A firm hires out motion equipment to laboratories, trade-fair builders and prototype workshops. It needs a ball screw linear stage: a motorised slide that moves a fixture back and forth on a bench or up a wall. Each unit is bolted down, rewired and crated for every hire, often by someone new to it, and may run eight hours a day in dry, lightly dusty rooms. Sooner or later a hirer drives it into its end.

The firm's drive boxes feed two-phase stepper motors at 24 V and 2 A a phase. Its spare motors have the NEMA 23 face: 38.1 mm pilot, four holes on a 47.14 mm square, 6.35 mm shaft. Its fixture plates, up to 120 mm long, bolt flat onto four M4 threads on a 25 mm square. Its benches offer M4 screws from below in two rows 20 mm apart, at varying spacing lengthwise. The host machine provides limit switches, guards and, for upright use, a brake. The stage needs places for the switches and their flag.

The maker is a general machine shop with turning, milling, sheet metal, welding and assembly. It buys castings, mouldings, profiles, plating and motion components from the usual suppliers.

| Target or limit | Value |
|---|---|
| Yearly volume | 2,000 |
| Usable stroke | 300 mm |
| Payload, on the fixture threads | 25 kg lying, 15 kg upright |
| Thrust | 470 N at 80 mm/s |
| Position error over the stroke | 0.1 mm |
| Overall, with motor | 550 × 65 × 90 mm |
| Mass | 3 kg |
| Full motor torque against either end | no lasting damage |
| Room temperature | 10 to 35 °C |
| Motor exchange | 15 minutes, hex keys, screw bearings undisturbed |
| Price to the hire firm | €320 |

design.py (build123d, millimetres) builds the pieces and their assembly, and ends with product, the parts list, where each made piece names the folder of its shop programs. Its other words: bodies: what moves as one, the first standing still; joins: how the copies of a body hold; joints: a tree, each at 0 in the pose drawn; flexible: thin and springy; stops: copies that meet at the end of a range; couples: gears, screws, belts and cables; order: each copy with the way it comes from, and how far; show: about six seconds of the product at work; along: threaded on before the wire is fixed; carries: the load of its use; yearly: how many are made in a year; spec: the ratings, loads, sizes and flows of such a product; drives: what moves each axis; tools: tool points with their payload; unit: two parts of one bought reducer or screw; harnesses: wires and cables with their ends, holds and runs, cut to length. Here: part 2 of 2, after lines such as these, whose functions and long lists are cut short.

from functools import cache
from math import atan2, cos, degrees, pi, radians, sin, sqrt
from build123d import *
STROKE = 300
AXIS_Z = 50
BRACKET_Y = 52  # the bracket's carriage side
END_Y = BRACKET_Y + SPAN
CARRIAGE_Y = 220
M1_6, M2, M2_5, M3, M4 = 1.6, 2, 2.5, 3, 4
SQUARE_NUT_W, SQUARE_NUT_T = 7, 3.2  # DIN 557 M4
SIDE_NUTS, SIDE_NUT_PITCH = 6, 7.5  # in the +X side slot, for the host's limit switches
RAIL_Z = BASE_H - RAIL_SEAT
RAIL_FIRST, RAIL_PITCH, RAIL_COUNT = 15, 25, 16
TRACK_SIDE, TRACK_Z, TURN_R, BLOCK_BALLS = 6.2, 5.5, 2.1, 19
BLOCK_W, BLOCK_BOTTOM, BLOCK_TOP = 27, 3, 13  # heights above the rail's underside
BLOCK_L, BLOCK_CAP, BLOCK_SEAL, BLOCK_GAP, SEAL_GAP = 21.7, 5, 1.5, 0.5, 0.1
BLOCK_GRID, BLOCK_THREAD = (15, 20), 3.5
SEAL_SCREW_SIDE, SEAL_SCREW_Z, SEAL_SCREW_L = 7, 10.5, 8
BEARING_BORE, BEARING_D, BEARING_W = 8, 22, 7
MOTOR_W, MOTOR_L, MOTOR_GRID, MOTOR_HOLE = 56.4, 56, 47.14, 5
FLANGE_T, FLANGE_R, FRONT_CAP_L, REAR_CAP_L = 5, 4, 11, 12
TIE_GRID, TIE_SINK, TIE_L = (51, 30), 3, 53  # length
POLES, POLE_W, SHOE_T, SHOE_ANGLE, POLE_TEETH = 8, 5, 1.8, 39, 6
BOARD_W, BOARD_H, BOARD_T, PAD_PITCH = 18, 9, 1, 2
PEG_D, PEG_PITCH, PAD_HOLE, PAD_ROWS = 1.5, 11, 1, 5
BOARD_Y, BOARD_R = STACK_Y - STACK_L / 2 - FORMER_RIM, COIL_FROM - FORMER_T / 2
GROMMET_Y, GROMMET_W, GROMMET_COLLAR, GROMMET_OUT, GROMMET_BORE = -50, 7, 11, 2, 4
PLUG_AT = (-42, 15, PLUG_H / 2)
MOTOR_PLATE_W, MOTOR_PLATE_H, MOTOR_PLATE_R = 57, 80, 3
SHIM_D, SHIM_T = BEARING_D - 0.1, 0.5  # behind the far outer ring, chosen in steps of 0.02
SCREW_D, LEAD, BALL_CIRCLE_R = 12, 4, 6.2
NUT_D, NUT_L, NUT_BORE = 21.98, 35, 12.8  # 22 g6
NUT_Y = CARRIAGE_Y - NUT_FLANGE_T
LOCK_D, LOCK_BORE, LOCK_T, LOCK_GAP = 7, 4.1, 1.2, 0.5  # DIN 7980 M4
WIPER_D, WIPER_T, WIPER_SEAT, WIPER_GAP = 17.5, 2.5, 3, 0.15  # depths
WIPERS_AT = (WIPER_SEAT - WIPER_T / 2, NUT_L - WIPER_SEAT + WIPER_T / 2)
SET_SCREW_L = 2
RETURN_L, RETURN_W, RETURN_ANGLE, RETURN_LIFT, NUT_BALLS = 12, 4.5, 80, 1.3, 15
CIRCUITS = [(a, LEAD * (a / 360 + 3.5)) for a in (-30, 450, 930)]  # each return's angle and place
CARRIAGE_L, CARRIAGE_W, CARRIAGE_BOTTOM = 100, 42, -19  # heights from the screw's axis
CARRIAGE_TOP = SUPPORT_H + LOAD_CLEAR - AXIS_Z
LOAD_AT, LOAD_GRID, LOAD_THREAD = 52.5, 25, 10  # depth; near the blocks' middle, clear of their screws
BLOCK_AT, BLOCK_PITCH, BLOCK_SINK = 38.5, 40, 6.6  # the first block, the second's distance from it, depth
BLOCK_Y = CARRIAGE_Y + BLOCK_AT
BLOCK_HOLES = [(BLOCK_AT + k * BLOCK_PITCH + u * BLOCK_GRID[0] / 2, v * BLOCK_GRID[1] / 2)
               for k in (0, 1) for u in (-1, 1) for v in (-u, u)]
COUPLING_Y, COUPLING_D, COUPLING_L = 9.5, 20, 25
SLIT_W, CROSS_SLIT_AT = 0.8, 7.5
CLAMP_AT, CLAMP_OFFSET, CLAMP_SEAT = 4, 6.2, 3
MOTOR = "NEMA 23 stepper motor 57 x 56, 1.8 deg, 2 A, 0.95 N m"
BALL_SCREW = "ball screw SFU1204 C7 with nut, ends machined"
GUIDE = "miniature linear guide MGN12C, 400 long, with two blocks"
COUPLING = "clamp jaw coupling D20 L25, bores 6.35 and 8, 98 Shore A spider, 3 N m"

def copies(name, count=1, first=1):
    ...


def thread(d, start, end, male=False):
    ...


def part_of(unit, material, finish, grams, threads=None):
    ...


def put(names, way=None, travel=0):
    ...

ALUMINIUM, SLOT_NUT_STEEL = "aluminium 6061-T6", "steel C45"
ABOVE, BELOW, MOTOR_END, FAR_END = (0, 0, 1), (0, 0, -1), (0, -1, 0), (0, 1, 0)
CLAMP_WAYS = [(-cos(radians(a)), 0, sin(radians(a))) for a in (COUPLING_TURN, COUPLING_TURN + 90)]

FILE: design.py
CLAMP_THREAD = thread(M2_5, (CLAMP_OFFSET, SLIT_W / 2, CLAMP_AT), (CLAMP_OFFSET, sqrt(COUPLING_D ** 2 / 4 - CLAMP_OFFSET ** 2), CLAMP_AT))
NUT_PARTS = ["Ball nut-1", "Flange wiper-1", "Tail wiper-1", *copies("Wiper screw", 2),
             *copies("Ball return", len(CIRCUITS)), *copies("Nut ball", len(CIRCUITS) * NUT_BALLS)]
BLOCK_PARTS = [*copies("Guide block", 2), *copies("Block cap", 4), *copies("Block seal", 4), *copies("Seal screw", 8),
               *copies("Retaining wire", 4), *copies("Block ball", 4 * BLOCK_BALLS)]
STATOR_PARTS = ["Motor stator-1", "Motor front cap-1", "Motor rear cap-1", "Motor board-1", "Grommet-1", "Spring washer-1",
                "Front former-1", "Rear former-1", *copies("Tie screw", 4), *copies("Coil", POLES), *copies("Motor outer ring", 2)]
ROTOR_PARTS = ["Motor shaft-1", "Rotor magnet-1", *copies("Rotor core", 2), *copies("Rotor spacer", 2), *copies("Motor inner ring", 2)]
COUPLING_PARTS = ["Screw hub-1", "Spider-1", "Motor hub-1"]
NEAR_STOP = BRACKET_Y - (NUT_Y - LOCK_T - M4)  # the flange screws' heads meet the bracket
FAR_STOP = END_Y - CARRIAGE_Y - CARRIAGE_L
HOLDING_TORQUE, EFFICIENCY = 0.95, 0.9  # N m at 2 A; of the ball screw
THRUST = 470  # at working speed, where the motor gives 0.33 N m
STALL_THRUST = round(2000 * pi * HOLDING_TORQUE * EFFICIENCY / LEAD, -1)  # 1340 N against a stop: bracket and end plate are fixed for it
PEAK_THRUST = round(STALL_THRUST / sqrt(2), -1)  # 950 N, the most without losing steps at a crawl
# Each short block's life is rated for 390 N: the pair turns full thrust at the load face into 190 N on each.
PAYLOAD_KG, UPRIGHT_KG, TOP_RPM = 25, 15, 1200

product = {
    "name": "Ball screw linear stage 40 x 300",
    "yearly": 2000,
    "pieces": {
        "Base": {"folder": "base", "material": ALUMINIUM, "finish": "anodised aluminium"},
        "Motor plate": {"folder": "motor_plate", "material": ALUMINIUM, "finish": "black anodised"},
        "End plate": {"folder": "end_plate", "material": ALUMINIUM, "finish": "black anodised"},
        "Bearing bracket": {"folder": "bearing_bracket", "material": ALUMINIUM, "finish": "black anodised"},
        "Carriage": {"folder": "carriage", "material": ALUMINIUM, "finish": "black anodised"},
        "Slot nut": {"folder": "slot_nut", "material": SLOT_NUT_STEEL, "finish": "zinc steel"},

        "Bearing outer ring": {"bought": "BEARING 608"},  # ordered as 608-2Z/C3: the wider clearance suits thrust and a pressed inner ring
        "Bearing inner ring": {"bought": "BEARING 608"},
        "Bearing shim": part_of("shim ring 19 x 22 x 0.5", "spring steel", "steel", 0.4),

        "Motor hub": part_of(COUPLING, ALUMINIUM, "anodised aluminium", 7.5, [CLAMP_THREAD]),
        "Screw hub": part_of(COUPLING, ALUMINIUM, "anodised aluminium", 7, [CLAMP_THREAD]),
        "Spider": part_of(COUPLING, "TPU", "#d41f35 plastic", 0.9),

        "Ball screw": part_of(BALL_SCREW, "hardened steel", "chrome", 330),
        "Ball nut": part_of(BALL_SCREW, "hardened steel", "steel", 96,
                            [thread(M2, (0, -NUT_D / 2, z), (0, -WIPER_D / 2, z)) for z in WIPERS_AT]),
        "Ball return": part_of(BALL_SCREW, "acetal (POM)", "orange plastic", 0.3),
        "Nut ball": part_of(BALL_SCREW, "bearing steel 100Cr6", "steel", 0.055),
        "Flange wiper": part_of(BALL_SCREW, "acetal (POM)", "white plastic", 0.5),
        "Tail wiper": part_of(BALL_SCREW, "acetal (POM)", "white plastic", 0.5),
        "Wiper screw": part_of(BALL_SCREW, "steel", "blackened steel", 0.04, [thread(M2, (0, 0, 0), (0, 0, -SET_SCREW_L), True)]),

        "Rail": part_of(GUIDE, "hardened steel", "steel", 261),
        "Guide block": part_of(GUIDE, "hardened steel", "steel", 30,
                               [thread(M3, (x - BLOCK_AT, y, BLOCK_TOP), (x - BLOCK_AT, y, BLOCK_TOP - BLOCK_THREAD)) for x, y in BLOCK_HOLES[:4]]
                               + [thread(M1_6, (u * BLOCK_L / 2, v * SEAL_SCREW_SIDE, SEAL_SCREW_Z), (u * (BLOCK_L / 2 - BLOCK_THREAD), v * SEAL_SCREW_SIDE, SEAL_SCREW_Z))
                                  for u in (-1, 1) for v in (-1, 1)]),
        "Block cap": part_of(GUIDE, "acetal (POM)", "black plastic", 1.1),
        "Block seal": part_of(GUIDE, "rubber NBR", "black rubber", 0.4),
        "Seal screw": part_of(GUIDE, "steel", "steel", 0.2, [thread(M1_6, (0, 0, 0), (0, 0, -SEAL_SCREW_L), True)]),
        "Retaining wire": part_of(GUIDE, "stainless spring steel 301", "steel", 0.04),
        "Block ball": part_of(GUIDE, "bearing steel 100Cr6", "steel", 0.055),

        "Motor stator": part_of(MOTOR, "electrical steel M400-50A", "black paint", 290),
        "Motor front cap": part_of(MOTOR, "aluminium A380", "aluminium", 52),
        "Motor rear cap": part_of(MOTOR, "aluminium A380", "aluminium", 42,
                                  [thread(M3, place.position, place.position + (0, 0, REAR_CAP_L)) for place in GridLocations(*TIE_GRID, 2, 2)]),
        "Tie screw": part_of(MOTOR, "steel", "zinc steel", 3.3, [thread(M3, (0, 0, REAR_CAP_L + M3 - TIE_L), (0, 0, -TIE_L), True)]),
        "Front former": part_of(MOTOR, "PA6-GF30", "white plastic", 4),
        "Rear former": part_of(MOTOR, "PA6-GF30", "white plastic", 4),
        "Coil": part_of(MOTOR, "copper", "copper", 8),
        "Motor board": part_of(MOTOR, "FR4", "green plastic", 0.4),
        "Grommet": part_of(MOTOR, "rubber NBR", "black rubber", 0.5),
        "Spring washer": {**part_of(MOTOR, "spring steel", "blackened steel", 0.7), "flexible": True},
        "Motor outer ring": part_of(MOTOR, "bearing steel 100Cr6", "steel", 8),
        "Motor inner ring": part_of(MOTOR, "bearing steel 100Cr6", "steel", 4),
        "Motor shaft": part_of(MOTOR, "stainless steel 303", "steel", 26),
        "Rotor core": part_of(MOTOR, "electrical steel M400-50A", "steel", 94),
        "Rotor magnet": part_of(MOTOR, "neodymium magnet", "nickel", 15),
        "Rotor spacer": part_of(MOTOR, "PA6", "white plastic", 0.1),
        "Motor plug": {"bought": "JST SM 4 plug, 3 A", "material": "PA6", "finish": "black plastic", "grams": 1.5},

        "Clamp screw": {"bought": "ISO4762 M2.5x8", "finish": "stainless steel"},
        "Rail screw": {"bought": "ISO4762 M3x8", "finish": "stainless steel"},
        "Carriage screw": {"bought": "ISO4762 M3x30", "finish": "blackened steel"},
        "Flange screw": {"bought": "ISO4762 M4x16", "finish": "stainless steel"},
        "Motor screw": {"bought": "ISO4762 M4x12", "finish": "stainless steel"},
        "Plate screw": {"bought": "ISO4762 M4x16 12.9", "finish": "blackened steel"},
        "Heel screw": {"bought": "ISO4762 M4x16 12.9", "finish": "blackened steel"},
        "Bracket screw": {"bought": "ISO4762 M4x10", "finish": "blackened steel"},
        "Bracket dowel": {"bought": "ISO2338 3x10"},
        "Plate dowel": {"bought": "ISO2338 3x10"},
        "Lock washer": {"bought": "spring lock washer DIN 7980 M4", "material": "stainless steel", "finish": "stainless steel", "grams": 0.2},
        "Mounting nut": part_of("square nut DIN 557 M4", "steel", "zinc steel", 0.9, [thread(M4, (0, 0, 0), (0, 0, SQUARE_NUT_T))]),
    },
    "bodies": {
        "frame": ["Base-1"],
        "carriage": ["Carriage-1", *NUT_PARTS, *BLOCK_PARTS, *copies("Carriage screw", 8), *copies("Flange screw", 6), *copies("Lock washer", 6)],
        "spindle": ["Ball screw-1", *COUPLING_PARTS, *copies("Clamp screw", 2), *copies("Bearing inner ring", 2), *ROTOR_PARTS],
    },
    "joins": [
        *[[dowel, "Bearing bracket-1", "press"] for dowel in copies("Bracket dowel", 2)],
        *[[dowel, "Motor plate-1", "press"] for dowel in copies("Plate dowel", 2)],
        *[[dowel, "End plate-1", "press"] for dowel in copies("Plate dowel", 2, 3)],
        *[[ring, "Ball screw-1", "press"] for ring in copies("Bearing inner ring", 2)],
        *[[nut, "Base-1", "rests"] for nut in copies("Mounting nut", 4 + SIDE_NUTS)],  # they lie in the slots for the host's screws
        ["Motor hub-1", "Motor shaft-1", "clamp"],
        ["Screw hub-1", "Ball screw-1", "clamp"],
    ],
    "joints": [
        {"name": "travel", "type": "slide", "on": "frame", "moves": "carriage", "at": [0, BLOCK_Y, RAIL_Z + TRACK_Z], "axis": [0, 1, 0],
         "range": [NEAR_STOP, FAR_STOP]},
        {"name": "screw", "type": "hinge", "on": "frame", "moves": "spindle", "at": [0, BRACKET_Y - BEARING_W / 2, AXIS_Z], "axis": [0, 1, 0]},
    ],
    "stops": [
        {"joint": "travel", "at": NEAR_STOP, "between": ["Flange screw-2", "Bearing bracket-1"]},
        {"joint": "travel", "at": FAR_STOP, "between": ["Carriage-1", "End plate-1"]},
    ],
    "couples": [{"follows": "screw", "drive": "travel", "ratio": -360 / LEAD, "between": ["Ball screw-1", "Ball nut-1"], "unit": True}],
    # The screw doesn't lock itself, and nothing guards the carriage: both are left to the host machine.
    "drives": [{"joint": "travel", "by": ["Motor stator-1", "Rotor core-1"], "rated": THRUST, "peak": PEAK_THRUST, "speed": TOP_RPM / 60 * LEAD, "brake": False}],
    "tools": [{"on": "Carriage-1", "at": [0, CARRIAGE_Y + LOAD_AT, AXIS_Z + CARRIAGE_TOP], "payload_kg": PAYLOAD_KG}],
    "carries": [{"on": ["Carriage-1"], "newtons": 10 * PAYLOAD_KG}],
    # Supply: the host's two-bridge stepper driver, 24 V, set to 2 A a phase; the host's stop button cuts that rail.
    # Motor: phase A on the plug's ways 1 and 2, phase B on 3 and 4, by the motor lead. No brake, encoder, switch or fan.
    "harnesses": [{
        "name": "Motor lead",
        "ends": {
            "motor": {"on": "Motor board-1", "by": "lead", "at": [0, GROMMET_Y, AXIS_Z - BOARD_R + PAD_ROWS / 2], "out": [0, 0, -1],
                      "row": [1, 0, 0], "pitch": PAD_PITCH},
            "driver": {"on": "Motor plug-1", "drawn": "Motor plug-1", "by": "JST SM 4", "at": PLUG_AT, "out": MOTOR_END, "row": [1, 0, 0],
                       "fitted_in_place": True},  # crimped onto the motor's flying leads
        },
        "holds": {"grommet": {"by": "Grommet-1", "at": [0, GROMMET_Y, AXIS_Z - MOTOR_W / 2], "along": [0, 0, -1]}},
        "runs": [["motor", 11, "grommet"], {"via": ["grommet", 87, [-6, -35, 8], [-28, -12, 4], "driver"], "cover": "sleeve"}],
        "wires": [[net, f"motor.{way}", f"driver.{way}", f"AWG22 {colour}", 2]
                  for way, (net, colour) in enumerate((("A+", "black"), ("A-", "green"), ("B+", "red"), ("B-", "blue")), 1)],
    }],
    "order": [
        put(["Base-1"]),
        put(copies("Mounting nut", 2) + copies("Slot nut", 2), MOTOR_END, 80),
        put(copies("Mounting nut", 2, 3), FAR_END, 80),
        put(copies("Mounting nut", SIDE_NUTS, 5), MOTOR_END, 60),
        put(["Rail-1"], ABOVE, 20),
        put(copies("Rail screw", RAIL_COUNT), ABOVE, 20),  # from the middle outward, with the rail pushed against its seat's datum flank
        put(BLOCK_PARTS, FAR_END, 240),
        {"group": "drive support", "steps": [
            put(["Bearing bracket-1"]),
            put(copies("Bracket dowel", 2), BELOW, 15)]},
        put(["@drive support"], ABOVE, 20),
        put(copies("Bracket screw", 2), ABOVE, 60),  # 2.4 N m
        put(["Heel screw-1"], BELOW, 40),  # 3.5 N m gives 4.4 kN; a stall pulls 2.4 kN at most
        {"group": "screw and carriage", "steps": [
            put(["Ball screw-1", *NUT_PARTS]),
            put(["Carriage-1"], FAR_END, 270),
            put(copies("Lock washer", 6), MOTOR_END, 10),
            put(copies("Flange screw", 6), MOTOR_END, 25),  # fully tightened here, 2 N m: the nut's pilot centres it
            put(["Bearing outer ring-1", "Bearing inner ring-1"], MOTOR_END, 35),  # both are pressed on by a sleeve on the inner ring
            put(["Bearing outer ring-2", "Bearing inner ring-2"], FAR_END, 15)]},
        {"put": ["@screw and carriage"], "path": [[0, 30, 0], [0, 0, 40]]},
        # The shim is 0.1 thicker than the room gauged from the far outer ring to the base's end. Supports and bearings spring by
        # that much: 130 to 210 N of preload, which keeps the end play shut until the stage is 20 K warmer.
        {"group": "far support", "steps": [
            put(["End plate-1"]),
            put(copies("Plate dowel", 2, 3), MOTOR_END, 15),
            put(["Bearing shim-1"], MOTOR_END, 15)]},
        put(["@far support"], FAR_END, 20),
        put(copies("Plate screw", 2, 3), FAR_END, 25),  # 3.5 N m gives 4.4 kN each; a stall pulls 3.5 kN
        put(copies("Carriage screw", 8), ABOVE, 45),  # 1.2 N m, with the carriage near the bracket, where the screw centres it on the blocks
        put(COUPLING_PARTS, MOTOR_END, 30),
        put(["Clamp screw-2"], CLAMP_WAYS[1], 25),  # 0.7 N m
        {"group": "motor mount", "steps": [
            put(["Motor plate-1"]),
            put(copies("Plate dowel", 2), FAR_END, 15)]},
        put(["@motor mount"], MOTOR_END, 20),
        put(copies("Plate screw", 2), MOTOR_END, 25),  # 3.5 N m
        put(STATOR_PARTS + ROTOR_PARTS, MOTOR_END, 30),
        put(copies("Motor screw", 4), MOTOR_END, 70),
        put(["Clamp screw-1"], CLAMP_WAYS[0], 25),  # 0.7 N m
        put(["Motor plug-1"], FAR_END, 20),
    ],
    "show": [
        {"move": {"travel": 140}, "seconds": 1.8, "steady": True},
        {"move": {"travel": -140}, "seconds": 3.5, "steady": True},
        {"move": {"travel": 0}, "seconds": 1.8, "steady": True},
    ],
    "spec": {
        "size": [STROKE + 239, MOTOR_PLATE_W, MOTOR_PLATE_H],  # without the lead
        "grams": 2700,
        "volts": 24,
        "mates": [["Motor plate-1", "NEMA 23"], ["Carriage-1", "holes 25"]],
        "work": [{"drive": "travel", "by": "motor", "out": "travel", "travel": STROKE, "newtons": 10 * UPRIGHT_KG,
                  "rated": THRUST}],
        "loads": [{"joint": "travel", "newtons": STALL_THRUST},
                  {"on": "Bearing bracket-1", "newtons": STALL_THRUST, "way": MOTOR_END, "at": [0, BRACKET_Y - BEARING_W, AXIS_Z]},
                  {"on": "End plate-1", "newtons": STALL_THRUST, "way": FAR_END, "at": [0, END_Y + BEARING_W + SHIM_T, AXIS_Z]}],
    },
}
